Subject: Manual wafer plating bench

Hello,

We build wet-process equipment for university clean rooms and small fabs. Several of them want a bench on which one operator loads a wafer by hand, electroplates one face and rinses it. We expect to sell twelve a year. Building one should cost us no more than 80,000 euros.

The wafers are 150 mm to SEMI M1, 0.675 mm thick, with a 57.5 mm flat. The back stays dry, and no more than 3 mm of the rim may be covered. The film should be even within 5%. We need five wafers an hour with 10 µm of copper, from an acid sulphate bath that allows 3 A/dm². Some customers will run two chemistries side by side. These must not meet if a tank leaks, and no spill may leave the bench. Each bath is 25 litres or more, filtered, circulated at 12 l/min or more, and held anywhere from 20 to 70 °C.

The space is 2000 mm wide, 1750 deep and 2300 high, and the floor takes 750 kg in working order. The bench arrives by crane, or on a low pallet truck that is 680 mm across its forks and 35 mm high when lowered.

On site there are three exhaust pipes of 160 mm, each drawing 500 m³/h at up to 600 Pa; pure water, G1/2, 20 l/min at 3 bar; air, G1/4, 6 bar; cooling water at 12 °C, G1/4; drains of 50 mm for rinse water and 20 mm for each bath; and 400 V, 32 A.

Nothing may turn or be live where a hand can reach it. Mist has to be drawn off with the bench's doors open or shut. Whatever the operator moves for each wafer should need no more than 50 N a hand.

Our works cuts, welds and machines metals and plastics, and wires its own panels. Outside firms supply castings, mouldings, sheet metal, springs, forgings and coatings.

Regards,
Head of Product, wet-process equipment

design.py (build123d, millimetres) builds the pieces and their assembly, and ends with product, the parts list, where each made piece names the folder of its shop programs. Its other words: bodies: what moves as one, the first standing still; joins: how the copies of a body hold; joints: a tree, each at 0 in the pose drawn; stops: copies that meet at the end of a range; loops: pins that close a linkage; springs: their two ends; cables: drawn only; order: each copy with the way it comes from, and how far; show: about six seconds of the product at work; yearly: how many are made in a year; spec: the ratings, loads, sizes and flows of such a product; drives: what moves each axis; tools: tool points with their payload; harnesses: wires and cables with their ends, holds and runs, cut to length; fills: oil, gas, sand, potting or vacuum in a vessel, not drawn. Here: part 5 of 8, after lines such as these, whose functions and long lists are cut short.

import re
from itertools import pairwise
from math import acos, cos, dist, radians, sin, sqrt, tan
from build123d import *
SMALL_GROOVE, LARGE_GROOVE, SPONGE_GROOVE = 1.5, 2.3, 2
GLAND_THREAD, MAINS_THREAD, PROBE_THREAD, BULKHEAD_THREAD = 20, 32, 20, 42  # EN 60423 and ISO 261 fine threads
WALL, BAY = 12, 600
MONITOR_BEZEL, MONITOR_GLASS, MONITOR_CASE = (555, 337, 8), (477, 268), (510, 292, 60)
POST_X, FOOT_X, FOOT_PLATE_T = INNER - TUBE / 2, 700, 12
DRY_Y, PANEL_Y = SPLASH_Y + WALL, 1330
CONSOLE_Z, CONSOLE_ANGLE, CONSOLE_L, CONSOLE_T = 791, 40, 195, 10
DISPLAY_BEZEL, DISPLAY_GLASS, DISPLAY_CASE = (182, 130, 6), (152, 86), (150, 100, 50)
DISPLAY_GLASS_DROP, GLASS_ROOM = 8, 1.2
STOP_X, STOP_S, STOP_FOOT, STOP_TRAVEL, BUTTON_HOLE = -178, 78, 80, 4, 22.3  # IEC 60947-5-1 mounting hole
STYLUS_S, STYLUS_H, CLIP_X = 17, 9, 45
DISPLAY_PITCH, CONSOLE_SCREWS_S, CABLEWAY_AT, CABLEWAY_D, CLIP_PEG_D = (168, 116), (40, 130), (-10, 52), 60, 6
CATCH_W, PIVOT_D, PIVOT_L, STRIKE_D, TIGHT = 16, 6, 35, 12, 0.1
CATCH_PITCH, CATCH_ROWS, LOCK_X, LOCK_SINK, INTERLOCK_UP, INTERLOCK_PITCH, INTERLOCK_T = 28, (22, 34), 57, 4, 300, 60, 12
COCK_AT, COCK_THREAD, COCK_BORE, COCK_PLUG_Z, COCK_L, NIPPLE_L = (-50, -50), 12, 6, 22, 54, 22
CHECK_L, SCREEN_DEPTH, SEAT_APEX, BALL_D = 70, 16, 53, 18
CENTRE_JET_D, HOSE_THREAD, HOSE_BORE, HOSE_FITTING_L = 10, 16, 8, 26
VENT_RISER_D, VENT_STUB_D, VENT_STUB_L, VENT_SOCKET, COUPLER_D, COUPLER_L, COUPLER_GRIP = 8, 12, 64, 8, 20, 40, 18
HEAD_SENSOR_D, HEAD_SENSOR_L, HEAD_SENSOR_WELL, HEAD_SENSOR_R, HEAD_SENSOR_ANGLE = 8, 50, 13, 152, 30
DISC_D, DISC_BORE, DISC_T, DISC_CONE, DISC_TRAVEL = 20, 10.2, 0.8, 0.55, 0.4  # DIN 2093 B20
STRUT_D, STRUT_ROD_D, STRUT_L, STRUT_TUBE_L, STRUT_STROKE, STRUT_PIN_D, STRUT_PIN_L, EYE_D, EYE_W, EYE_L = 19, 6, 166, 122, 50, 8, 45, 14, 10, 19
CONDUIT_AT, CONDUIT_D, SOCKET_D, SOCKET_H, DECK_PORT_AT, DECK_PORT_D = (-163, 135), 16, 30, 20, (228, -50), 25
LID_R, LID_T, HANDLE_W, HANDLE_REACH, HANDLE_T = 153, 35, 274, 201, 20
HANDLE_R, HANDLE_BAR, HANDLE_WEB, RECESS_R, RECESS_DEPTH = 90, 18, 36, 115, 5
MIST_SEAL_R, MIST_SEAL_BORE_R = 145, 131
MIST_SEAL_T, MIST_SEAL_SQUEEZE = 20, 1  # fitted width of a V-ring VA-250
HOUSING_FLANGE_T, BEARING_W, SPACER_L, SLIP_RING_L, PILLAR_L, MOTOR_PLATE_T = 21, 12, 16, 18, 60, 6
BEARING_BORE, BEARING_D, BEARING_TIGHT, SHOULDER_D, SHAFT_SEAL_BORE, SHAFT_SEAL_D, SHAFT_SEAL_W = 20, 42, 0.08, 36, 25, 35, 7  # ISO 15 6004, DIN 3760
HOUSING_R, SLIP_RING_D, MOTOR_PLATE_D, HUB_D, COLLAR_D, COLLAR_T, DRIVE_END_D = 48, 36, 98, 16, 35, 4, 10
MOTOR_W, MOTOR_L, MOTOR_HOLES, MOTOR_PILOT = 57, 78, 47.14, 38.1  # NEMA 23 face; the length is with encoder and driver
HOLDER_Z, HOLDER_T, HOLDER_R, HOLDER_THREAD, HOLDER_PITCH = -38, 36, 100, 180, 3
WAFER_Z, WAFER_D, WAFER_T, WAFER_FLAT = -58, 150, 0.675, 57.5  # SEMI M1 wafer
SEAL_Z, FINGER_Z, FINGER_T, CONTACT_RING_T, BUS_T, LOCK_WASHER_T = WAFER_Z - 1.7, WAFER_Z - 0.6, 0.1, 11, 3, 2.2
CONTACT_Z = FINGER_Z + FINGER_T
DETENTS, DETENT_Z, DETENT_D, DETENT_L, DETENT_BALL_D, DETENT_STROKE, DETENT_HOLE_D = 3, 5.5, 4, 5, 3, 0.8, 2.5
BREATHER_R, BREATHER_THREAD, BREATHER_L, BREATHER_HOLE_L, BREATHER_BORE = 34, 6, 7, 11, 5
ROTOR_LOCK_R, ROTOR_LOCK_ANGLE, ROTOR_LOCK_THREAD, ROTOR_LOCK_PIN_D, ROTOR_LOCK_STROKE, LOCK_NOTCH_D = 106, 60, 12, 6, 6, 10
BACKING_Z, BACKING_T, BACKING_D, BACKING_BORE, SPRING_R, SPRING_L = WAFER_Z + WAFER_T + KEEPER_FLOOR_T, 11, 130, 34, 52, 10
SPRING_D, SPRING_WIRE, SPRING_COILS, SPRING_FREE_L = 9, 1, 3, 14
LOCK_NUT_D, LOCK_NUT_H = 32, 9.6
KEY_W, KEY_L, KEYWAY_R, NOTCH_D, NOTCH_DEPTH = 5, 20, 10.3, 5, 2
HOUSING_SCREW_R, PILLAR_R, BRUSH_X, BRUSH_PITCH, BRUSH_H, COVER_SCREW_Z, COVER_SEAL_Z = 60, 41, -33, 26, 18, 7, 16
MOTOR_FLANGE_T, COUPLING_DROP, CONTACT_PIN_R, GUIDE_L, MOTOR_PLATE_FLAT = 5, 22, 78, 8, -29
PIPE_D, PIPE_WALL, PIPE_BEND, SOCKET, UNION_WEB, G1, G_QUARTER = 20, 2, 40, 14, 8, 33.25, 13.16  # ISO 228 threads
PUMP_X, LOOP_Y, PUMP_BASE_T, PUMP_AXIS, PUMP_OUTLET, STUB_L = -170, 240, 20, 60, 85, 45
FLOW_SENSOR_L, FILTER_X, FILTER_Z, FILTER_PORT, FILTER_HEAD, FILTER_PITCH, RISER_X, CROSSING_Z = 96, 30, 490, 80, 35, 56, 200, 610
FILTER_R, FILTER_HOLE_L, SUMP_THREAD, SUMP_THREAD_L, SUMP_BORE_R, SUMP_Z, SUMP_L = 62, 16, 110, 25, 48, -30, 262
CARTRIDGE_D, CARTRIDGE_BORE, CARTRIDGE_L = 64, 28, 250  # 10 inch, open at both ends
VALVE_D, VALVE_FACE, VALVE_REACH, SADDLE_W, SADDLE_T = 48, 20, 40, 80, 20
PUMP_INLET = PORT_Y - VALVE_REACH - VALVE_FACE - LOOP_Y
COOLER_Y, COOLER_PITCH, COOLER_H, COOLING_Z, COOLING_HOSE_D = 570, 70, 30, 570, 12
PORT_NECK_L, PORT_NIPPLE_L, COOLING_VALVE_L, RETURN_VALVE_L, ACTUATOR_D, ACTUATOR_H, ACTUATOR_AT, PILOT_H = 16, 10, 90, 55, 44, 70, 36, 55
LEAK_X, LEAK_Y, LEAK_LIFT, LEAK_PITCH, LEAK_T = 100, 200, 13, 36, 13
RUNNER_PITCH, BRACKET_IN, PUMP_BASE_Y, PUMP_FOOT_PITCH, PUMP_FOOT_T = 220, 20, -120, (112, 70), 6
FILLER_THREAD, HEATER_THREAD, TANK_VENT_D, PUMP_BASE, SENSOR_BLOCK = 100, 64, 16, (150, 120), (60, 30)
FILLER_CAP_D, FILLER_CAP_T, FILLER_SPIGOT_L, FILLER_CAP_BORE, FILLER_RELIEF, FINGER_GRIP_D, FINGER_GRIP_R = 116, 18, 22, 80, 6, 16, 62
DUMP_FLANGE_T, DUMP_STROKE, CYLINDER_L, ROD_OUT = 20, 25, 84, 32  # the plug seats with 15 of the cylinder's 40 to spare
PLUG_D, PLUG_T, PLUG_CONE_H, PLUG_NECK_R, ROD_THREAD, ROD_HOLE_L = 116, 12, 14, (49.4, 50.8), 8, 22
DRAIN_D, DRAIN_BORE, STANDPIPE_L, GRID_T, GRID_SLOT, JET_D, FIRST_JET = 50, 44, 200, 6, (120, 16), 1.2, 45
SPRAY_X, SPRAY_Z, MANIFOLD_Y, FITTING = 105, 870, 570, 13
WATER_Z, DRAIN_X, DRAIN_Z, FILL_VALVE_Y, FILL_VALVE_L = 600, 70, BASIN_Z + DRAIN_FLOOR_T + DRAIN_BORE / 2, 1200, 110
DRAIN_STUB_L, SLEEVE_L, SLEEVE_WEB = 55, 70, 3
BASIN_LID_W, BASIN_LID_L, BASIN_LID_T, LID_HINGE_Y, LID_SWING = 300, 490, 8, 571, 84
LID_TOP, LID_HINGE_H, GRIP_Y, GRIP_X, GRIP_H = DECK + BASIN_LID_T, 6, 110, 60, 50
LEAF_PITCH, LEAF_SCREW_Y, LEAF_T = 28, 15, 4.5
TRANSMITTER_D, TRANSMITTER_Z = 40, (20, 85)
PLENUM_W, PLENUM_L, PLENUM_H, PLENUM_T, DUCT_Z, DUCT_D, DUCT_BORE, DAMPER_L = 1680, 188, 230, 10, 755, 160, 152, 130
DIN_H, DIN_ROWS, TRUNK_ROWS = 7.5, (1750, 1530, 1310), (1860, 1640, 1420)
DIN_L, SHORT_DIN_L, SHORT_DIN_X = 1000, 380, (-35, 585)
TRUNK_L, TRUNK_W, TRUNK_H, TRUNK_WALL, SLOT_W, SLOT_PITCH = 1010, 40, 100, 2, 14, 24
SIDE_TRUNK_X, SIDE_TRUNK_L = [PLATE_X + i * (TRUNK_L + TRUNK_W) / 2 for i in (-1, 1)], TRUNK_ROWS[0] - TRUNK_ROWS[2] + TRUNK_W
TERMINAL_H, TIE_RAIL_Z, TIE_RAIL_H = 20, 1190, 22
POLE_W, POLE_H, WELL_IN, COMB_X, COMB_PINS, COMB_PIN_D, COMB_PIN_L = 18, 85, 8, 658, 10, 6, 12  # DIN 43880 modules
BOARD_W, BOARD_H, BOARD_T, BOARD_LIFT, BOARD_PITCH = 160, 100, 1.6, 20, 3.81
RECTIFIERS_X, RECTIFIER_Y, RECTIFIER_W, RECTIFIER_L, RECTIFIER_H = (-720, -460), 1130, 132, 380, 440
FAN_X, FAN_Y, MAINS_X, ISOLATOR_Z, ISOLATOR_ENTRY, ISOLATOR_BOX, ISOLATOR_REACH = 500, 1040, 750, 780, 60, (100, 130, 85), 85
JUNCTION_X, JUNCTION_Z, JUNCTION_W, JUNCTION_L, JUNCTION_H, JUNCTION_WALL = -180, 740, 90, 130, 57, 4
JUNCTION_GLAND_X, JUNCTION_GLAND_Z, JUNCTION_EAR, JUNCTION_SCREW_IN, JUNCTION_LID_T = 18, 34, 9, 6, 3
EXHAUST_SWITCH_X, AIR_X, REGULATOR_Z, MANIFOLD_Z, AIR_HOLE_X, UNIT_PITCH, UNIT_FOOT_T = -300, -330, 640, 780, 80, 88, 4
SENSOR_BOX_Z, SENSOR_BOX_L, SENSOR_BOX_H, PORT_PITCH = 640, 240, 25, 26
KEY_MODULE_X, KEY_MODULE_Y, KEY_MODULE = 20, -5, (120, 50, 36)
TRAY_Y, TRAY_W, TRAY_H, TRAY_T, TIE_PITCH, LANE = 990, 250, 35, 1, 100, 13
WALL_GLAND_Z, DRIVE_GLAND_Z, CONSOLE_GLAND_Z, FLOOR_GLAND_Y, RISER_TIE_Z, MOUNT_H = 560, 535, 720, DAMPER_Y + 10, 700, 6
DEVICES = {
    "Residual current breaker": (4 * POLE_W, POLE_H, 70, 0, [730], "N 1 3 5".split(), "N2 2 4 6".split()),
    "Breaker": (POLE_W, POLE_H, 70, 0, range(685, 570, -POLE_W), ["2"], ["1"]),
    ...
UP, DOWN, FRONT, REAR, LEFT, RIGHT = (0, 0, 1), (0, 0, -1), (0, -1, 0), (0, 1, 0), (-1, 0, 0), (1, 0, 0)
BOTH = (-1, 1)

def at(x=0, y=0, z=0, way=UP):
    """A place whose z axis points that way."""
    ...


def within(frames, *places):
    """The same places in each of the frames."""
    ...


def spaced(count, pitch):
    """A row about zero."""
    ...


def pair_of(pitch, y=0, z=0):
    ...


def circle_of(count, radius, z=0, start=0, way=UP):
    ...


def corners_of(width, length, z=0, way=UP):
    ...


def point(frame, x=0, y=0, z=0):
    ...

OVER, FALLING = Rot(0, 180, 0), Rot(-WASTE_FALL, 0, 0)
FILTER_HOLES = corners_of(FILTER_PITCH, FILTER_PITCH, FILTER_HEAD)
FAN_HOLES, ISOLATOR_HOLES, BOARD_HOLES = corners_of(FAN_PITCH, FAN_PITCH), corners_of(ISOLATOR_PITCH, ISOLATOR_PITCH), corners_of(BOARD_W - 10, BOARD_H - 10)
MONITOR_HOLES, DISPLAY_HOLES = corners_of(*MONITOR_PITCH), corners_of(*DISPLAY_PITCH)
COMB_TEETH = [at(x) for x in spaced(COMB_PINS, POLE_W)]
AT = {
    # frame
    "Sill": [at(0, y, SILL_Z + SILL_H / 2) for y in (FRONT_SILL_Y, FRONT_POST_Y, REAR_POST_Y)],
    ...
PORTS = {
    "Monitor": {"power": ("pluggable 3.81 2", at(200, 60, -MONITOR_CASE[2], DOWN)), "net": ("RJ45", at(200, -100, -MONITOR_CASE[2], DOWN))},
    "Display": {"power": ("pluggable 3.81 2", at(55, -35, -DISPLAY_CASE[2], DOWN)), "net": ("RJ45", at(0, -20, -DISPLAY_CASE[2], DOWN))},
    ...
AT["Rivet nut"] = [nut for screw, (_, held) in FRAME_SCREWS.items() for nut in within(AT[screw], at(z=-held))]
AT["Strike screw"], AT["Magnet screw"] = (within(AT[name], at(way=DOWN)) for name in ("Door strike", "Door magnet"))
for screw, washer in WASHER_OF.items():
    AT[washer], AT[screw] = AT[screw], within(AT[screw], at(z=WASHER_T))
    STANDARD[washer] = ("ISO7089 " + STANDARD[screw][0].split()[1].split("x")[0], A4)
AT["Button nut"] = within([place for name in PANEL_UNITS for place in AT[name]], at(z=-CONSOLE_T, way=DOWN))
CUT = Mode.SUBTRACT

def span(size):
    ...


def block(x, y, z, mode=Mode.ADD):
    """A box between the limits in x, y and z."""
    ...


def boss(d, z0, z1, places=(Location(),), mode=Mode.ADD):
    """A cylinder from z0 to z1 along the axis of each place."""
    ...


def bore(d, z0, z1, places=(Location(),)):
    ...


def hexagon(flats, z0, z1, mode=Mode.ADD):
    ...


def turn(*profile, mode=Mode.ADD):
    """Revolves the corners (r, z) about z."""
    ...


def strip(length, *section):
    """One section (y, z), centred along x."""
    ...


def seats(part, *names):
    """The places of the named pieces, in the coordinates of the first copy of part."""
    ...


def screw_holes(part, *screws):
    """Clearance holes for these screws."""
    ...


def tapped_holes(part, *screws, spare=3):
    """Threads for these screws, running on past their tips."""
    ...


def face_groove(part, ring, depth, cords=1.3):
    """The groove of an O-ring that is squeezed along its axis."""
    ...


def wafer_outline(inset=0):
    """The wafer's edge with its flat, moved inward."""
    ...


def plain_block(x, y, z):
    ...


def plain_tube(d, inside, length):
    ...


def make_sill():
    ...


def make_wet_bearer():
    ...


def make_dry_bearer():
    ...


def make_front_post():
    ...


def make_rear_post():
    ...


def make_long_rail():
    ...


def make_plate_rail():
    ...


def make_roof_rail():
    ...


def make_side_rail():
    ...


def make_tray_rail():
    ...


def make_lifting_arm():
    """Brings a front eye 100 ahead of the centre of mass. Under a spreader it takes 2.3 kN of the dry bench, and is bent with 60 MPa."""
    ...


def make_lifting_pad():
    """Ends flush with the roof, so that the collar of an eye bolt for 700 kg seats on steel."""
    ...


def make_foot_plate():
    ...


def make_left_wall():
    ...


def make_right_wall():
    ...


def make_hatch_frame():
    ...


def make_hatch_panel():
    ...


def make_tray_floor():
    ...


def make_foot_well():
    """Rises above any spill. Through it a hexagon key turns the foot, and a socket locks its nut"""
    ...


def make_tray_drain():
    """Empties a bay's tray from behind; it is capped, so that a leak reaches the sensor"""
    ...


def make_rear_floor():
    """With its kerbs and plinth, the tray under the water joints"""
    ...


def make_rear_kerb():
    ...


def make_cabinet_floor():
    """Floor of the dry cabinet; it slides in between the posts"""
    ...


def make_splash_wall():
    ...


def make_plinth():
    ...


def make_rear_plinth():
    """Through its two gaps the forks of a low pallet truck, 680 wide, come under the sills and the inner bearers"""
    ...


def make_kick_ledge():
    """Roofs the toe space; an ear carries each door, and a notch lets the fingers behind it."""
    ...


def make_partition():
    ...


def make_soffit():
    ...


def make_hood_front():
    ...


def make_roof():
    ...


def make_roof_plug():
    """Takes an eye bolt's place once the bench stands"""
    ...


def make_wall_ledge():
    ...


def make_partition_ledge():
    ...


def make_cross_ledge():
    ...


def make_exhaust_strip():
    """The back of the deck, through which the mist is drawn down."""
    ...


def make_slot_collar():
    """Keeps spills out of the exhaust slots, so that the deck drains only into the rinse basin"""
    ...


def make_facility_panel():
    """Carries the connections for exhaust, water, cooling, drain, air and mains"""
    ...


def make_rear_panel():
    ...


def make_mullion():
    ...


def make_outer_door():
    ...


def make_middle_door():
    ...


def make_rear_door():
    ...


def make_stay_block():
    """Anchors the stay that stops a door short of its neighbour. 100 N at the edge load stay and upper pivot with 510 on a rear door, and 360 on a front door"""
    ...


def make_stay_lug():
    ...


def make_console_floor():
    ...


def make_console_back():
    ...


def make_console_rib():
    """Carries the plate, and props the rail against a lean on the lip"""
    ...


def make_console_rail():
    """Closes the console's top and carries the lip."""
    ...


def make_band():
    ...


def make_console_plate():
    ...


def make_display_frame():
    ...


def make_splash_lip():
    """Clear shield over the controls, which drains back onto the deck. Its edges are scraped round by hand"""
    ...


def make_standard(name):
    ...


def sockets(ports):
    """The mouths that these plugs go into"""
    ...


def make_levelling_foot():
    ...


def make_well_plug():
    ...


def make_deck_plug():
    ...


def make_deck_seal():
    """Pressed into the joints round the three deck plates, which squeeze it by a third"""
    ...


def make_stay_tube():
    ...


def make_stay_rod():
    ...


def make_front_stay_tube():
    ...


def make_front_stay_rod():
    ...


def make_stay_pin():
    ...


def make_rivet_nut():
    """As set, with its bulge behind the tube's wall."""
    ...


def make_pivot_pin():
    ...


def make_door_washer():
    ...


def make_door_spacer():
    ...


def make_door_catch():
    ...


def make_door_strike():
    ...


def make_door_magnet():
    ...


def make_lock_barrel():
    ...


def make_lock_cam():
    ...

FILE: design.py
def screen_case(bezel, glass, case, holes, thread, ports, drop=0):
    with BuildPart() as unit:
        with BuildSketch():
            RectangleRounded(bezel[0], bezel[1], 4)
        extrude(amount=bezel[2])
        chamfer(unit.edges().group_by(Axis.Z)[-1], 1.5)
        block(span(case[0]), span(case[1]), (-case[2], 0))
        with Locations((0, -drop)):
            block(span(glass[0] + 2 * GLASS_ROOM), span(glass[1] + 2 * GLASS_ROOM), (bezel[2] - 2, bezel[2]), CUT)
        bore(thread, 0, bezel[2] - 1.4, holes)
        sockets(ports)
    return unit.part


def make_monitor():
    return screen_case(MONITOR_BEZEL, MONITOR_GLASS, MONITOR_CASE, MONITOR_HOLES, 4, PORTS["Monitor"])


def make_monitor_glass():
    return plain_block(span(MONITOR_GLASS[0]), span(MONITOR_GLASS[1]), (-2, -0.5))


def make_display():
    return screen_case(DISPLAY_BEZEL, DISPLAY_GLASS, DISPLAY_CASE, DISPLAY_HOLES, 3, PORTS["Display"], DISPLAY_GLASS_DROP)

def make_display_glass():
    return plain_block(span(DISPLAY_GLASS[0]), span(DISPLAY_GLASS[1]), (-2, -0.5))


def make_stylus():
    with BuildPart() as pen:
        turn((0, -58), (4, -58), (4, 52), (1, 64), (0, 64))
    return pen.part


def make_stylus_clip():
    peg = CLIP_PEG_D / 2
    with BuildPart() as clip:
        block(span(16), span(18), (0, STYLUS_H + 3))
        fillet(clip.edges().filter_by(Axis.Z), 3)
        bore(8, -8, 8, [at(z=STYLUS_H, way=RIGHT)])
        turn((0, 0), (peg, 0), (peg, -CONSOLE_T), (peg + 0.5, -CONSOLE_T), (peg - 1, -CONSOLE_T - 3), (0, -CONSOLE_T - 3))  # split peg with a barb
        block(span(2), span(2 * CLIP_PEG_D), (-CONSOLE_T - 3, -1), CUT)
    return clip.part


def make_button():
    with BuildPart() as button:
        turn((0, -42), (9.5, -42), (9.5, -20), (11, -20), (11, 0), (15, 0), (15, 3), (13.5, 5), (12, 5), (12, 3), (11.3, 3), (11.3, 5), (0, 5.5))
    return button.part


def make_buzzer():
    with BuildPart() as buzzer:
        turn((0, -42), (9.5, -42), (9.5, -20), (11, -20), (11, 0), (15, 0), (15, 10), (13, 13), (0, 13))
        bore(2.5, 10, 13, circle_of(6, 7))
    return buzzer.part


def make_button_nut():
    return plain_tube(27, 22, 4)


def make_stop_switch():
    """With its guard collar, which stands on a square foot."""
    with BuildPart() as switch:
        with BuildSketch():
            RectangleRounded(STOP_FOOT, STOP_FOOT, 10)
        extrude(amount=5)
        turn((0, -50), (9.5, -50), (9.5, -20), (11, -20), (11, 0), (39, 0), (39, 5), (36, 30), (32, 30), (29, 6), (14, 6), (14, 16), (8, 16), (8, 6), (0, 6))
        sockets(PORTS["Stop switch"])
    return switch.part


def make_stop_knob():
    with BuildPart() as knob:
        boss(15.9, 6 + STOP_TRAVEL, 20)
        boss(40, 20, 33)
        fillet(knob.edges().sort_by(Axis.Z)[-1], 8)
    return knob.part


def gland(thread, flats, inside, length=25):
    with BuildPart() as body:
        boss(thread, -10, 0)
        hexagon(flats, 0, 5)
        turn((0, 5), (flats / 2 - 0.5, 5), (flats / 2 - 0.5, length - 4), (flats / 2 - 3, length), (0, length))
        bore(inside, -10, length)
    return body.part


def make_conduit_gland():
    return gland(GLAND_THREAD, 24, CONDUIT_D)


def make_small_gland():
    return gland(GLAND_THREAD, 24, 6.2)


def make_cable_gland():
    return gland(GLAND_THREAD, 24, 8)


def make_cooling_gland():
    return gland(GLAND_THREAD, 24, COOLING_HOSE_D + 0.4)


def make_large_gland():
    return gland(GLAND_THREAD, 24, 10.5)


def make_mains_gland():
    return gland(MAINS_THREAD, 36, 15, 34)


def make_head_sensor():
    """Sees the head's magnet from 41 away, with the head 10 degrees open. The holder then lies within the rim, and a finger stalls it with 10 N"""
    with BuildPart() as sensor:
        boss(HEAD_SENSOR_D, -HEAD_SENSOR_L, 0)
        hexagon(9, -HEAD_SENSOR_L - 5, -HEAD_SENSOR_L)
    return sensor.part


def strut_eye():
    boss(EYE_D, *span(EYE_W), [at(way=RIGHT)])
    boss(EYE_W - 1, 0, EYE_L)
    bore(STRUT_PIN_D + 0.1, *span(EYE_W), [at(way=RIGHT)])


def make_strut_tube():
    """It pulls with 320 N when the head is open and 375 N when it is shut, and so bears 11 of the head's 13.3 N m"""
    with BuildPart() as tube:
        strut_eye()
        boss(STRUT_D, EYE_L, EYE_L + STRUT_TUBE_L)
        bore(STRUT_ROD_D + 0.1, STRUT_L - 2 * STRUT_STROKE, STRUT_L)
    return tube.part


def make_strut_rod():
    with BuildPart() as rod:
        strut_eye()
        boss(STRUT_ROD_D, EYE_L, 2 * STRUT_STROKE)
    return rod.part


def make_hinge_disc_spring():
    """As it stands free. Two nested pairs, rim to rim, press with 1480 N; at a friction of 0.3 the two washers hold 10 N m, against the 2.3 that the gas spring leaves."""
    with BuildPart() as disc:
        turn((DISC_BORE / 2, DISC_CONE), (DISC_D / 2, 0), (DISC_D / 2, DISC_T), (DISC_BORE / 2, DISC_CONE + DISC_T))
    return disc.part


def make_post_bumper():
    with BuildPart() as bumper:
        turn((0, -18), (3.5, -18), (4.5, -15), (4, -15), (4.5, -12), (4, -12), (4, -8), (7.5, -8), (6.5, 0), (0, 0))  # ribbed stem
    return bumper.part


def make_check_ball():
    with BuildPart() as ball:
        Sphere(BALL_D / 2)
    return ball.part


def make_mist_seal():
    """Its body is stretched onto the groove's inner wall, and the shut head, which its hinge holds down, bends its lip on the rim."""
    inside, lip = MIST_SEAL_BORE_R - 0.3, -MIST_SEAL_SQUEEZE
    with BuildPart() as seal:
        turn((inside, MIST_SEAL_T), (inside, 4), (MIST_SEAL_R - 1, lip), (MIST_SEAL_R, lip + 2), (inside + 3, 6), (MIST_SEAL_R, 9), (MIST_SEAL_R - 5, MIST_SEAL_T))
    return seal.part


def make_shaft_seal():
    with BuildPart() as seal:
        turn((12.5, 0), (14, 0), (14, 5), (16, 5), (16, 0), (17.65, 0), (17.65, 6), (17.3, 7), (13, 7), (12.5, 2))
    return seal.part


def make_bearing_outer_ring():
    return plain_tube(BEARING_D, 27.1, BEARING_W)


def make_bearing_inner_ring():
    return plain_tube(27, BEARING_BORE, BEARING_W)


def make_brush_holder():
    with BuildPart() as holder:
        block(span(22), span(BRUSH_PITCH + 10), (0, BRUSH_H))
        block((11, 15), span(10), (6, 15))
        screw_holes("Brush holder", "Brush screw")
    return holder.part


def pillar(d, flats, length, stud):
    with BuildPart() as spacer:
        hexagon(flats, 0, length)
        boss(d, -stud, 0)
        bore(d, length - 2.2 * d, length)
    return spacer.part


def make_motor_pillar():
    return pillar(5, 8, PILLAR_L, 10)


def make_board_pillar():
    return pillar(3, 5.5, BOARD_LIFT, 5)


def make_motor_case():
    with BuildPart() as case:
        block(span(MOTOR_W), span(MOTOR_W), (0, MOTOR_L))
        with Locations(*corners_of(MOTOR_W, MOTOR_W, MOTOR_FLANGE_T)):
            Box(20, 20, MOTOR_L, align=(Align.CENTER, Align.CENTER, Align.MIN), mode=CUT)
        boss(MOTOR_PILOT, -1.6, 0)
        bore(8.1, -2, 30)
        screw_holes("Motor case", "Motor screw")
    return case.part


def make_motor_shaft():
    with BuildPart() as shaft:
        boss(8, -20, 30)
        block((3, 4), span(8), (-20, -4), CUT)
    return shaft.part


def make_coupling():
    with BuildPart() as coupling:
        boss(25, -13, 13)
        bore(DRIVE_END_D, -13, -2)
        bore(8, 2, 13)
        block((4, 6), span(10), (-13, -2))
        block((3, 6), span(10), (2, 13))
    return coupling.part


def make_spindle_nut():
    with BuildPart() as nut:
        boss(LOCK_NUT_D, 0, LOCK_NUT_H)
        chamfer(nut.edges().sort_by(Axis.Z)[-1], 2.5)
        bore(BEARING_BORE, 0, LOCK_NUT_H)
        with PolarLocations(LOCK_NUT_D / 2, 4):
            block(span(4), span(4), (0, LOCK_NUT_H), CUT)
    return nut.part


def make_spindle_key():
    with BuildPart() as key:
        with BuildSketch():
            SlotOverall(KEY_L, KEY_W)
        extrude(amount=KEY_W)
    return key.part


def make_breather():
    """Two of them vent the room behind the wafer, 43 above the bath, and keep mist out. The 28 cm3 that the cup ring pushes in leave in a second at 0.2 kPa"""
    with BuildPart() as plug:
        boss(BREATHER_THREAD, -BREATHER_L, 0)
        hexagon(10, 0, 4)
        bore(3, -BREATHER_L, 4)  # its pores
    return plug.part


def make_bus_lock_washer():
    return plain_tube(10.8, 6.5, LOCK_WASHER_T)


def make_contact_pin():
    reach = HOLDER_Z - BUS_T - CONTACT_Z - CONTACT_RING_T
    with BuildPart() as pin:
        turn((0, -BUS_T), (2, -BUS_T), (2, 0), (2.5, 0), (2.5, 4), (1.5, 4), (1.5, reach), (0, reach))
    return pin.part


def make_guide_screw():
    with BuildPart() as screw:
        turn((0, -20), (2, -20), (2, -GUIDE_L), (2.5, -GUIDE_L), (2.5, 0), (4.5, 0), (4.5, 4), (0, 4))
        hexagon(2.5, 1.5, 4, CUT)
    return screw.part


def make_keeper_detent():
    with BuildPart() as plunger:
        boss(DETENT_D, -DETENT_L, 0)
        with Locations((0, 0, DETENT_STROKE - DETENT_BALL_D / 2)):
            Sphere(DETENT_BALL_D / 2)
    return plunger.part


def make_rotor_lock():
    """Behind the drive cover"""
    with BuildPart() as guide:
        boss(ROTOR_LOCK_THREAD, RECESS_DEPTH - LID_T, 0)
        hexagon(14, 0, 6)
        bore(ROTOR_LOCK_PIN_D + 0.1, -LID_T, 6)
    return guide.part


def make_rotor_lock_pin():
    with BuildPart() as pin:
        boss(25, 6 + ROTOR_LOCK_STROKE, 22 + ROTOR_LOCK_STROKE)
        fillet(pin.edges().sort_by(Axis.Z)[-1], 5)
        boss(ROTOR_LOCK_PIN_D, -LID_T, 6 + ROTOR_LOCK_STROKE)
    return pin.part


def make_backing_spring():
    return plain_tube(SPRING_D, SPRING_D - 2 * SPRING_WIRE, SPRING_L)


def make_wafer():
    with BuildPart() as wafer:
        extrude(wafer_outline(), WAFER_T)
    return wafer.part


def make_heater():
    with BuildPart() as heater:
        turn((0, -150), (20, -150), (20, -280), (29, -280), (29, -140), (10, -140), (10, -15), (32, -15), (32, 0), (40, 0), (40, 45), (0, 45))
    return heater.part


def probe(length, tip_d, tip_length):
    with BuildPart() as sensor:
        boss(8, -length, 0)
        boss(tip_d, -length, tip_length - length)
        boss(PROBE_THREAD, -12, 0)
        hexagon(24, 0, 8)
        boss(18, 8, 35)
    return sensor.part


def make_temperature_probe():
    return probe(220, 9, 30)


def make_low_level_switch():
    return probe(140, 17, 25)


def make_high_level_switch():
    return probe(65, 17, 25)


def make_resistivity_probe():
    """The transmitter in its head drives the cell with alternating current, and corrects the reading to 25 C."""
    with BuildPart() as sensor:
        add(probe(45, 13, 25))
        boss(TRANSMITTER_D, *TRANSMITTER_Z)
    return sensor.part


def make_pump():
    """The origin is the middle of the volute; suction toward +y, discharge upward."""
    axis = [at(way=REAR)]
    with BuildPart() as pump:
        boss(104, -25, 25, axis)
        boss(76, -65, -25, axis)
        boss(92, -205, -65, axis)
        boss(G1, 25, PUMP_INLET, axis)
        boss(G1, 0, PUMP_OUTLET)
        block(span(60), (-165, -75), (-PUMP_AXIS, -30))
        block(span(132), (-170, -70), (-PUMP_AXIS, PUMP_FOOT_T - PUMP_AXIS))
        block(span(56), (-170, -100), (30, 72))
        bore(84, -12, 12, axis)
        bore(12.1, -50, 0, axis)
        bore(40.2, -55.1, -29.9, axis)
        bore(16, 0, PUMP_INLET, axis)
        bore(16, 0, PUMP_OUTLET)
        screw_holes("Pump", "Pump screw")
    return pump.part


def make_pump_impeller():
    axis = [at(way=REAR)]
    with BuildPart() as impeller:
        boss(12, -50, -8, axis)
        boss(40, -55, -30, axis)
        boss(70, -11, -8, axis)
        with Locations(*within(axis, *circle_of(6, 22, -3))):
            Box(24, 3, 10)
    return impeller.part


def make_flow_sensor():
    with BuildPart() as sensor:
        turn((G1 / 2, -SOCKET), (23, -SOCKET), (23, 8), (19, 8), (19, FLOW_SENSOR_L - 20), (G1 / 2, FLOW_SENSOR_L - 20), (G1 / 2, FLOW_SENSOR_L), (8, FLOW_SENSOR_L), (8, 0), (G1 / 2, 0))
        block(span(30), (-50, -12), (18, 66))
    return sensor.part


def make_filter():
    """The housing's head; the origin lies between its ports. The bath passes from the sump through the cartridge into its core."""
    skirt = SUMP_Z - SUMP_THREAD_L
    with BuildPart() as head:
        boss(2 * FILTER_R, skirt, FILTER_HEAD)
        chamfer(head.edges().sort_by(Axis.Z)[-1], 10)
        boss(G1, -FILTER_PORT, FILTER_PORT, [at(way=RIGHT)])
        bore(SUMP_THREAD, skirt, SUMP_Z)
        boss(CARTRIDGE_BORE - 0.4, SUMP_Z - 10, SUMP_Z)
        bore(20, skirt, 10)
        bore(16, 0, FILTER_PORT, [at(way=RIGHT)])
        bore(16, CARTRIDGE_D / 2, FILTER_PORT, [at(way=LEFT)])
        bore(14, SUMP_Z, 0, [at(-(CARTRIDGE_D / 2 + SUMP_BORE_R) / 2)])
        bore(6, -FILTER_HOLE_L, 0, FILTER_HOLES)
    return head.part


def make_filter_sump():
    neck = SUMP_THREAD / 2
    with BuildPart() as sump:
        turn((0, -SUMP_L), (neck - 5, -SUMP_L), (neck, -SUMP_THREAD_L), (neck, 0), (SUMP_BORE_R, 0), (SUMP_BORE_R - 4, -CARTRIDGE_L), (0, -CARTRIDGE_L))
        fillet(sump.edges().filter_by(GeomType.CIRCLE).sort_by(Axis.Z)[0], 12)
        boss(CARTRIDGE_BORE - 0.4, -CARTRIDGE_L, 10 - CARTRIDGE_L)
        face_groove("Filter sump", "Sump O-ring", LARGE_GROOVE)
    return sump.part


def make_filter_cartridge():
    with BuildPart() as cartridge:
        boss(CARTRIDGE_D, -CARTRIDGE_L, 0)
        bore(CARTRIDGE_BORE, -CARTRIDGE_L, 0)
        bore(12, -CARTRIDGE_D, CARTRIDGE_D, [at(z=z - CARTRIDGE_L / 2, way=REAR) for z in spaced(3, 80)])  # its pores
    return cartridge.part


def make_union():
    """G1 nut below the sealing face, fusion socket above."""
    with BuildPart() as union:
        turn((G1 / 2, -SOCKET), (23, -SOCKET), (23, UNION_WEB), (14, UNION_WEB), (14, UNION_WEB + SOCKET), (PIPE_D / 2, UNION_WEB + SOCKET),
             (PIPE_D / 2, UNION_WEB), (8, UNION_WEB), (8, 0), (G1 / 2, 0))
    return union.part


def socket_fitting(depth, *ways):
    """Fusion sockets that open those ways."""
    ends = [at(way=way) for way in ways]
    boss(29, 0, depth + SOCKET, ends)
    bore(PIPE_D - 2 * PIPE_WALL, -5, depth, ends)
    bore(PIPE_D, depth, depth + SOCKET, ends)


def make_water_union():
    with BuildPart() as union:
        boss(46, -11, 11)
        socket_fitting(UNION_WEB, UP, DOWN)
    return union.part


def make_waste_coupler():
    with BuildPart() as coupler:
        socket_fitting(UNION_WEB, UP, DOWN)
    return coupler.part


def make_tray_drain_cap():
    with BuildPart() as cap:
        boss(28, -SOCKET, 0)
        boss(36, 0, SOCKET)
        bore(PIPE_D, -SOCKET, 0)
    return cap.part


def make_drain_sleeve():
    with BuildPart() as sleeve:
        boss(DRAIN_D + 10, *span(SLEEVE_L))
        boss(DRAIN_D + 13, *span(9), [at(z=z) for z in spaced(2, SLEEVE_L - 20)])
        bore(DRAIN_BORE, *span(SLEEVE_L))
        bore(DRAIN_D - TIGHT / 2, SLEEVE_WEB, SLEEVE_L, [FALLING, at(way=DOWN)])  # the grip of its lip rings
    return sleeve.part


def make_spray_elbow():
    with BuildPart() as elbow:
        Sphere(15.5)
        socket_fitting(FITTING, FRONT, RIGHT)
    return elbow.part


def make_spray_tee():
    with BuildPart() as tee:
        boss(31, -16, 16, [at(way=RIGHT)])
        socket_fitting(FITTING, LEFT, RIGHT, DOWN)
    return tee.part


def ball_valve(outside, inside):
    """G1 toward +y, and a socket or nut of these diameters toward -y."""
    axis = [at(way=REAR)]
    with BuildPart() as valve:
        boss(VALVE_D, -VALVE_FACE, VALVE_FACE, axis)
        boss(G1, VALVE_FACE, VALVE_REACH, axis)
        boss(outside, -VALVE_FACE - SOCKET, -VALVE_FACE, axis)
        boss(34, 0, 32)
        bore(inside, -VALVE_FACE - SOCKET, -VALVE_FACE, axis)
        bore(15, -VALVE_FACE, VALVE_REACH, axis)
        bore(26.1, -14, 14)
        bore(14.1, 0, 32)
    return valve.part


def make_drain_valve():
    return ball_valve(28, PIPE_D)


def make_suction_valve():
    return ball_valve(46, G1)


def make_drain_valve_handle():
    with BuildPart() as handle:
        boss(26, -14, 14)
        boss(14, 0, 34)
        block(span(70), span(14), (34, 48))
        bore(15, -14, 14, [at(way=RIGHT)])
    return handle.part


def make_cell_cock():
    """Empties the cell into its tank, past the check valve"""
    across = [at(z=COCK_PLUG_Z, way=REAR)]
    with BuildPart() as cock:
        boss(COCK_THREAD, -12, 0)
        hexagon(22, 0, 2 * COCK_PLUG_Z - 6)
        boss(15, 0, COCK_L)
        bore(COCK_BORE, -12, COCK_L)
        bore(12.1, -7, 7, across)
        bore(8.1, 0, 14, across)
    return cock.part


def make_cell_cock_plug():
    with BuildPart() as core:
        boss(12, -7, 7)
        boss(8, 0, 14)
        block(span(32), span(8), (14, 22))
        bore(COCK_BORE, -7, 7, [at(way=RIGHT)])
    return core.part


def make_hose_nipple():
    return gland(COCK_THREAD, 17, COCK_BORE, NIPPLE_L)


def make_cell_vent():
    with BuildPart() as coupler:
        boss(COUPLER_D, 0, COUPLER_L)
        bore(HOSE_BORE, 0, COUPLER_L)
        bore(VENT_STUB_D - TIGHT / 2, 0, COUPLER_GRIP)  # the grip of its collet and O-ring
    return coupler.part


def make_hose_fitting():
    return gland(HOSE_THREAD, 22, HOSE_BORE, HOSE_FITTING_L)


def make_cooling_port():
    """ISO 228 G1/4: a socket outside, and inside a nipple for the valve."""
    with BuildPart() as port:
        boss(HOSE_THREAD, -PORT_NECK_L, 0)
        boss(G_QUARTER, -PORT_NECK_L - PORT_NIPPLE_L, 0)
        hexagon(22, 0, 16)
        bore(HOSE_BORE, -PORT_NECK_L - PORT_NIPPLE_L, 16)
        bore(G_QUARTER, 4, 16)
    return port.part


def line_valve(length):
    """From an ISO 228 G1/4 socket to a push-in end; drawn open"""
    hexagon(24, 0, length - COUPLER_GRIP)
    boss(COUPLER_D, 0, length)
    bore(HOSE_BORE, 0, length)
    bore(G_QUARTER, 0, PORT_NIPPLE_L + 2)


def make_cooling_valve():
    """Stands ahead of every hose. Its spring shuts it at a leak, a high level, an emergency stop, or the loss of air or power."""
    with BuildPart() as valve:
        boss(20, 0, ACTUATOR_H, [at(z=ACTUATOR_AT, way=REAR)])
        boss(ACTUATOR_D, 20, ACTUATOR_H, [at(z=ACTUATOR_AT, way=REAR)])
        line_valve(COOLING_VALVE_L)
    return valve.part


def make_return_valve():
    """Keeps the fab's return line from feeding a leak."""
    with BuildPart() as valve:
        line_valve(RETURN_VALVE_L)
    return valve.part


def make_cooling_coil():
    ends = pair_of(COOLER_PITCH)
    with BuildPart() as coil:
        boss(90, -270, -110)
        bore(74, -270, -110)
        boss(12, -120, 0, ends)
        boss(FILLER_THREAD, -20, 0)
        boss(FILLER_CAP_D, 0, 10)
        boss(20, 0, COOLER_H, ends)
        bore(HOSE_BORE, 10, COOLER_H, ends)
    return coil.part


def make_leak_sensor():
    with BuildPart() as sensor:
        block(span(LEAK_PITCH + 14), span(24), (0, LEAK_T))
        boss(20, LEAK_T, 30)
        screw_holes("Leak sensor", "Leak sensor screw")
    return sensor.part


def make_junction_box():
    """With its row of eight terminals."""
    name = "Junction box"
    with BuildPart() as box:
        block(span(JUNCTION_W), span(JUNCTION_L), (0, JUNCTION_H))
        fillet(box.edges().filter_by(Axis.Z), 6)
        block(span(JUNCTION_W - 2 * JUNCTION_WALL), span(JUNCTION_L - 20), (JUNCTION_WALL, JUNCTION_H), CUT)
        block(span(68), span(20), (0, 44))
        block(span(24), span(JUNCTION_L + 34), (0, 5))
        bore(GLAND_THREAD, -10, 0, seats(name, "Junction gland", "Large junction gland"))
        screw_holes(name, "Junction box screw")
        tapped_holes(name, "Junction lid screw")
    return box.part


def make_junction_lid():
    with BuildPart() as lid:
        block(span(JUNCTION_W), span(JUNCTION_L), (0, JUNCTION_LID_T))
        fillet(lid.edges().filter_by(Axis.Z), 6)
        screw_holes("Junction lid", "Junction lid screw")
    return lid.part


def make_sensor_box():
    with BuildPart() as box:
        block(span(SENSOR_BOX_L), span(36), (0, 10))
        block(span(SENSOR_BOX_L - 28), span(32), (0, SENSOR_BOX_H))
        sockets(PORTS["Sensor box"])
        screw_holes("Sensor box", "Sensor box screw")
    return box.part


def make_key_module():
    length, width, height = KEY_MODULE
    with BuildPart() as module:
        block(span(length), span(width), (0, height))
        block(span(length + 24), span(width), (0, 4))
        sockets(PORTS["Key module"])
        screw_holes("Key module", "Key module screw")
    return module.part


def make_tie_mount():
    with BuildPart() as mount:
        block(span(20), span(20), (0, 2))
        block(span(8), span(12), (0, MOUNT_H))
        block(span(8), span(6), (2, MOUNT_H - 1.5), CUT)
    return mount.part


def make_cable_tray():
    with BuildPart() as tray:
        with BuildSketch():
            Rectangle(2 * POST_X + 30, TRAY_W)
            with GridLocations(TIE_PITCH, LANE, 15, 18):
                Rectangle(25, 5, mode=CUT)
        extrude(amount=TRAY_T)
        with GridLocations(0, TRAY_W - TRAY_T, 1, 2):
            block(span(2 * POST_X + 30), span(TRAY_T), (0, TRAY_H))
        screw_holes("Cable tray", "Tray screw")
    return tray.part


def make_dump_cylinder():
    with BuildPart() as cylinder:
        block(span(47), span(47), (-CYLINDER_L, 0))
        fillet(cylinder.edges().filter_by(Axis.Z), 4)
        bore(12.1, -30 - DUMP_STROKE, 0)
        screw_holes("Dump cylinder", "Cylinder screw")
    return cylinder.part


def make_dump_rod():
    with BuildPart() as rod:
        boss(12, -30, ROD_OUT)
        boss(ROD_THREAD, ROD_OUT, ROD_OUT + 16)
    return rod.part


def make_fill_valve():
    with BuildPart() as valve:
        boss(G1, 0, FILL_VALVE_L)
        block(span(50), span(50), (25, FILL_VALVE_L - 25))
        boss(58, 25, 95, [at(z=FILL_VALVE_L / 2, way=LEFT)])
        bore(15, 0, FILL_VALVE_L)
    return valve.part


def make_water_inlet():
    """ISO 228 G1/2 outside, G1 for the fill valve inside."""
    seat = FILL_VALVE_Y + FILL_VALVE_L - PANEL_Y - WALL
    with BuildPart() as inlet:
        boss(BULKHEAD_THREAD, -WALL - 4, 0)
        boss(39, seat - SOCKET, 0)
        hexagon(50, 0, 14)
        bore(G1, seat - SOCKET, seat)
        bore(15, seat, 0)
        bore(20.96, -2, 14)
    return inlet.part


def hinge_leaf(name, side, knuckles):
    with BuildPart() as leaf:
        block(span(48), sorted((side * 7, side * 23)), (0, LEAF_T))
        for x in knuckles:
            block(x, sorted((0, side * 8)), (0.5, LEAF_T))
            boss(11, *x, [at(z=LID_HINGE_H, way=RIGHT)])
        boss(5 if side > 0 else 5.05, -12, 12, [at(z=LID_HINGE_H, way=RIGHT)], Mode.ADD if side > 0 else CUT)
        screw_holes(name, f"{name} screw")
    return leaf.part


def make_deck_leaf():
    """Its lug stops the lid with the grip 30 short of the hood"""
    opened = at(z=LID_HINGE_H) * Rot(-LID_SWING, 0, 0)
    with BuildPart() as leaf:
        add(hinge_leaf("Deck leaf", 1, [(-24, -12), (12, 24)]))
        strip(16, (7, LEAF_T), (20, LEAF_T), *(tuple(point(opened, 0, y, LEAF_T - LID_HINGE_H)[1:]) for y in (-18, -8)), (7, 11))
    return leaf.part


def make_lid_leaf():
    return hinge_leaf("Lid leaf", -1, [(-12, 12)])


def make_damper():
    shaft = [at(z=DAMPER_L / 2, way=REAR)]
    with BuildPart() as damper:
        boss(DUCT_D + 8, 0, DAMPER_L + 20)
        boss(36, -90, 92, shaft)
        bore(DUCT_BORE, 0, DAMPER_L)
        bore(DUCT_D, DAMPER_L, DAMPER_L + 20)
        bore(12.1, -85, 92, shaft)
    return damper.part


def make_damper_blade():
    with BuildPart() as blade:
        boss(DUCT_D - 11, -2, 2, [at(way=RIGHT)])
        boss(12, -85, 92, [at(way=REAR)])
        block(span(18), (92, 100), (-12, 80))
    return blade.part


def unit_foot(name, screw):
    block(span(UNIT_PITCH + 16), span(24), (0, UNIT_FOOT_T))
    screw_holes(name, screw)


def make_pressure_switch():
    with BuildPart() as switch:
        boss(72, 0, 52)
        unit_foot("Pressure switch", "Pressure switch screw")
    return switch.part


def make_air_regulator():
    upright = [at(z=24, way=FRONT)]
    with BuildPart() as regulator:
        block(span(44), span(44), (0, 46))
        boss(32, 22, 70, upright)
        boss(36, -105, -22, upright)
        boss(28, 46, 55)
        bore(13.16, 10, 22, [at(z=24, way=LEFT)])  # ISO 228 G1/4
        unit_foot("Air regulator", "Air unit screw")
    return regulator.part


def make_valve_manifold():
    with BuildPart() as manifold:
        block(span(64), span(60), (0, 24))
        with GridLocations(16, 0, 4, 1):
            block(span(15), span(60), (24, 56))
        block(span(64), (30, 62), (20, 56))
        unit_foot("Valve manifold", "Air unit screw")
        sockets(PORTS["Valve manifold"])
    return manifold.part


def top_hat_rail(name, length):
    """EN 60715, 35 x 7.5."""
    half = [(13.5, 0), (13.5, DIN_H - 1), (17.5, DIN_H - 1), (17.5, DIN_H), (12.5, DIN_H), (12.5, 1)]
    with BuildPart() as rail:
        strip(length, *half, *((-y, z) for y, z in reversed(half)))
        screw_holes(name, "Rail screw")
    return rail.part


def make_device_rail():
    return top_hat_rail("Device rail", DIN_L)


def make_short_device_rail():
    return top_hat_rail("Short device rail", SHORT_DIN_L)


def duct_channel(name, length):
    """The fingers end in a bead, which the cover snaps under."""
    outside, inside = TRUNK_W / 2, TRUNK_W / 2 - TRUNK_WALL
    half = [(outside, 0), (outside, TRUNK_H), (inside - 1, TRUNK_H), (inside - 1, TRUNK_H - 2), (inside, TRUNK_H - 2), (inside, TRUNK_WALL)]
    strip(length, *half, *((-y, z) for y, z in reversed(half)))
    screw_holes(name, "Trunking screw")


def make_trunking():
    with BuildPart() as duct:
        duct_channel("Trunking", TRUNK_L)
        with GridLocations(SLOT_PITCH, 0, 41, 1):
            block(span(SLOT_W), span(TRUNK_W), (10, TRUNK_H), CUT)
    return duct.part


def make_side_trunking():
    """Its wall is cut away where the others meet it."""
    with BuildPart() as duct:
        duct_channel("Side trunking", SIDE_TRUNK_L)
        with GridLocations(TRUNK_ROWS[0] - TRUNK_ROWS[1], 0, 3, 1):
            block(span(TRUNK_W + 24), (0, TRUNK_W), (TRUNK_WALL, TRUNK_H), CUT)
    return duct.part


def duct_cover(length):
    bead = TRUNK_W / 2 - TRUNK_WALL - 1
    half = [(TRUNK_W / 2, 1.5), (TRUNK_W / 2, 0), (bead, 0), (bead, -2), (bead + 0.6, -2), (bead - 0.4, -5), (bead - 1.2, -5), (bead - 1.2, 0)]
    with BuildPart() as cover:
        strip(length, *half, *((-y, z) for y, z in reversed(half)))
    return cover.part


def make_trunking_cover():
    return duct_cover(TRUNK_L)


def make_side_trunking_cover():
    return duct_cover(SIDE_TRUNK_L)


def make_tie_rail():
    with BuildPart() as rail:
        block(span(DIN_L + 6), span(15), (0, TIE_RAIL_H))
        block(span(DIN_L + 40), span(15), (0, 3))
        block(span(DIN_L), span(15), (0, TIE_RAIL_H - 3), CUT)
        screw_holes("Tie rail", "Tie rail screw")
    return rail.part


def terminal_x(name, edge):
    """x of each terminal in the upper (-1) or lower (1) edge of a device."""
    marks = DEVICES[name][5 + (edge > 0)]
    pitch = min(18, DEVICES[name][0] / max(len(marks), 1))
    return {mark: pitch * ((len(marks) - 1) / 2 - k) for k, mark in enumerate(marks)}


def comb_screws(name):
    """The terminal screws with which this device clamps the comb busbar."""
    width, height = DEVICES[name][:2]
    return [seat for seat in seats(name, "Terminal screw") if abs(seat.position.X) < width / 2 and abs(seat.position.Y) < height / 2]


def make_device(name):
    """A case that snaps on the rail, with a wire entry and a screw well for each terminal."""
    width, height, depth = DEVICES[name][:3]
    shoulder = max(depth - 20, TERMINAL_H + 12)
    with BuildPart() as device:
        block(span(width), span(height), (-4, shoulder))
        block(span(width), span(height - 30), (0, depth))
        block(span(width), span(35.1), (-1.05, 0), CUT)
        block(span(width), span(33.8), (-4, 0), CUT)
        for edge, way in zip(BOTH, (FRONT, REAR)):
            if row := terminal_x(name, edge).values():
                entry = min(6, round(0.7 * width / len(row)))
                bore(entry, -4, 0, [at(x, edge * height / 2, TERMINAL_H, way) for x in row])
                bore(entry, -5, 0, [at(x, edge * (height / 2 - WELL_IN), shoulder) for x in row])
        if screws := comb_screws(name):
            bore(10, -2, depth, screws)
            bore(5, -14, 0, screws)
            bore(COMB_PIN_D, -COMB_PIN_L, 0, [at(screw.position.X, height / 2, TERMINAL_H, REAR) for screw in screws])
        if "breaker" in name.lower():
            block((-width / 2 + 3, -width / 2 + 15), (-12, -4), (depth, depth + 9))  # toggle
        sockets(PORTS.get(name, {}))
    return device.part


def make_comb_busbar():
    """Its pins take the three phases in turn."""
    with BuildPart() as comb:
        block(span(COMB_PINS * POLE_W), span(14), (-16, -3))
        boss(COMB_PIN_D, -3, COMB_PIN_L, COMB_TEETH)
    return comb.part


def make_rectifier():
    with BuildPart() as unit:
        block(span(RECTIFIER_W), span(RECTIFIER_L), (0, RECTIFIER_H))
        block(span(RECTIFIER_W + 60), span(RECTIFIER_L), (0, 2))
        block(span(40), (-RECTIFIER_L / 2 - 15, 0), (185, 215))  # output terminals
        with Locations(*((0, RECTIFIER_L / 2, z) for z in range(60, 260, 20))):
            Box(90, 4, 8, mode=CUT)  # air slots
        block(span(90), (RECTIFIER_L / 2 - 1, RECTIFIER_L), (340, 400), CUT)  # display
        sockets(PORTS["Rectifier"])
        screw_holes("Rectifier", "Rectifier screw")
    return unit.part


def make_fan():
    with BuildPart() as fan:
        block(span(120), span(120), (-38, 0))
        bore(114, -38, 0)
        boss(48, -38, -4)
        with Locations(*(place * Rot(35, 0, 0) for place in circle_of(7, 38, -18))):
            Box(34, 22, 1.5)
        block(span(116), span(6), (-38, -35))
        bore(4, -12, 0, FAN_HOLES)
    return fan.part


def make_isolator():
    """In its own box, which keeps a jet from the water joints off its terminals."""
    width, height, depth = ISOLATOR_BOX
    with BuildPart() as switch:
        block(span(width), span(height), (-depth, 0))
        fillet(switch.edges().filter_by(Axis.Z), 8)
        boss(34, -ISOLATOR_REACH, ISOLATOR_REACH, [at(z=-ISOLATOR_ENTRY, way=REAR)])
        bore(8.1, -30, 0)
        bore(4, -11, 0, ISOLATOR_HOLES)
    return switch.part


def make_isolator_handle():
    with BuildPart() as handle:
        boss(8, -30, WALL + 1)
        boss(54, WALL + 1, WALL + 12)
        block(span(14), span(60), (WALL + 12, WALL + 34))
    return handle.part


def make_interlock_switch():
    with BuildPart() as switch:
        block(span(24), span(INTERLOCK_PITCH + 16), (0, INTERLOCK_T))
        screw_holes("Interlock switch", "Interlock screw")
    return switch.part

# ---------------------------------------------------------------- assembly
def copies(name, piece):
    return [place * piece for place in AT[name]]


def standard_copies(name):
    return copies(name, make_standard(name))


if __name__ == "__main__":
    assembly = Compound(children=[
        *copies("Sill", make_sill()),  # Sill
        *copies("Wet bearer", make_wet_bearer()),  # Wet bearer
        *copies("Dry bearer", make_dry_bearer()),  # Dry bearer
        *copies("Front post", make_front_post()),  # Front post
        *copies("Rear post", make_rear_post()),  # Rear post
        *copies("Long rail", make_long_rail()),  # Long rail
        *copies("Plate rail", make_plate_rail()),  # Plate rail
        *copies("Roof rail", make_roof_rail()),  # Roof rail
        *copies("Side rail", make_side_rail()),  # Side rail
        *copies("Tray rail", make_tray_rail()),  # Tray rail
        *copies("Lifting arm", make_lifting_arm()),  # Lifting arm
        *copies("Lifting pad", make_lifting_pad()),  # Lifting pad
        *copies("Foot plate", make_foot_plate()),  # Foot plate
        *copies("Levelling foot", make_levelling_foot()),  # Levelling foot
        *standard_copies("Foot nut"),  # Foot nut
        *copies("Rivet nut", make_rivet_nut()),  # Rivet nut
        *copies("Tray floor", make_tray_floor()),  # Tray floor
        *copies("Rear floor", make_rear_floor()),  # Rear floor
        *copies("Cabinet floor", make_cabinet_floor()),  # Cabinet floor
        *copies("Splash wall", make_splash_wall()),  # Splash wall
        *standard_copies("Wall screw"),  # Wall screw
        *copies("Left wall", make_left_wall()),  # Left wall
        *copies("Right wall", make_right_wall()),  # Right wall
        *copies("Plinth", make_plinth()),  # Plinth
        *copies("Rear plinth", make_rear_plinth()),  # Rear plinth
        *copies("Rear kerb", make_rear_kerb()),  # Rear kerb
        *copies("Foot well", make_foot_well()),  # Foot well
        *copies("Well plug", make_well_plug()),  # Well plug
        *copies("Tray drain", make_tray_drain()),  # Tray drain
        *copies("Tray drain cap", make_tray_drain_cap()),  # Tray drain cap
        *copies("Kick ledge", make_kick_ledge()),  # Kick ledge
        *copies("Partition", make_partition()),  # Partition
        *copies("Soffit", make_soffit()),  # Soffit
        *copies("Hood front", make_hood_front()),  # Hood front
        *copies("Roof", make_roof()),  # Roof
        *standard_copies("Roof screw"),  # Roof screw
        *copies("Roof plug", make_roof_plug()),  # Roof plug
        *copies("Wall ledge", make_wall_ledge()),  # Wall ledge
        *copies("Partition ledge", make_partition_ledge()),  # Partition ledge
        *copies("Cross ledge", make_cross_ledge()),  # Cross ledge
        *copies("Exhaust strip", make_exhaust_strip()),  # Exhaust strip
        *copies("Slot collar", make_slot_collar()),  # Slot collar
        *copies("Deck seal", make_deck_seal()),  # Deck seal
        *copies("Deck plug", make_deck_plug()),  # Deck plug
        *standard_copies("Strip screw"),  # Strip screw
        *standard_copies("Deck screw"),  # Deck screw
        *copies("Hatch frame", make_hatch_frame()),  # Hatch frame
        *copies("Hatch panel", make_hatch_panel()),  # Hatch panel
        *standard_copies("Hatch screw"),  # Hatch screw
        *copies("Facility panel", make_facility_panel()),  # Facility panel
        *standard_copies("Facility screw"),  # Facility screw
        *copies("Rear panel", make_rear_panel()),  # Rear panel
        *standard_copies("Rear panel screw"),  # Rear panel screw
        *copies("Mullion", make_mullion()),  # Mullion
        *standard_copies("Mullion screw"),  # Mullion screw
        *copies("Outer door", make_outer_door()),  # Outer door
        *copies("Middle door", make_middle_door()),  # Middle door
        *copies("Rear door", make_rear_door()),  # Rear door
        *copies("Stay block", make_stay_block()),  # Stay block
        *copies("Stay lug", make_stay_lug()),  # Stay lug
        *copies("Stay tube", make_stay_tube()),  # Stay tube
        *copies("Stay rod", make_stay_rod()),  # Stay rod
        *copies("Front stay tube", make_front_stay_tube()),  # Front stay tube
        *copies("Front stay rod", make_front_stay_rod()),  # Front stay rod
        *copies("Stay pin", make_stay_pin()),  # Stay pin
        *standard_copies("Stay screw"),  # Stay screw
        *copies("Pivot pin", make_pivot_pin()),  # Pivot pin
        *copies("Door washer", make_door_washer()),  # Door washer
        *copies("Door spacer", make_door_spacer()),  # Door spacer
        *copies("Door catch", make_door_catch()),  # Door catch
        *standard_copies("Catch screw"),  # Catch screw
        *copies("Door strike", make_door_strike()),  # Door strike
        *standard_copies("Strike screw"),  # Strike screw
        *copies("Lock barrel", make_lock_barrel()),  # Lock barrel
        *copies("Lock cam", make_lock_cam()),  # Lock cam
        *copies("Door magnet", make_door_magnet()),  # Door magnet
        *standard_copies("Magnet screw"),  # Magnet screw
        *copies("Interlock switch", make_interlock_switch()),  # Interlock switch
        *standard_copies("Interlock screw"),  # Interlock screw
        *copies("Console floor", make_console_floor()),  # Console floor
        *copies("Console back", make_console_back()),  # Console back
        *copies("Console rib", make_console_rib()),  # Console rib
        *copies("Console rail", make_console_rail()),  # Console rail
        *copies("Band", make_band()),  # Band
        *copies("Console plate", make_console_plate()),  # Console plate
        *standard_copies("Console screw"),  # Console screw
        *copies("Splash lip", make_splash_lip()),  # Splash lip
        *standard_copies("Lip screw"),  # Lip screw
        *copies("Display frame", make_display_frame()),  # Display frame
        *copies("Display", make_display()),  # Display
        *copies("Display glass", make_display_glass()),  # Display glass
        *standard_copies("Display screw"),  # Display screw
        *copies("Stylus", make_stylus()),  # Stylus
        *copies("Stylus clip", make_stylus_clip()),  # Stylus clip
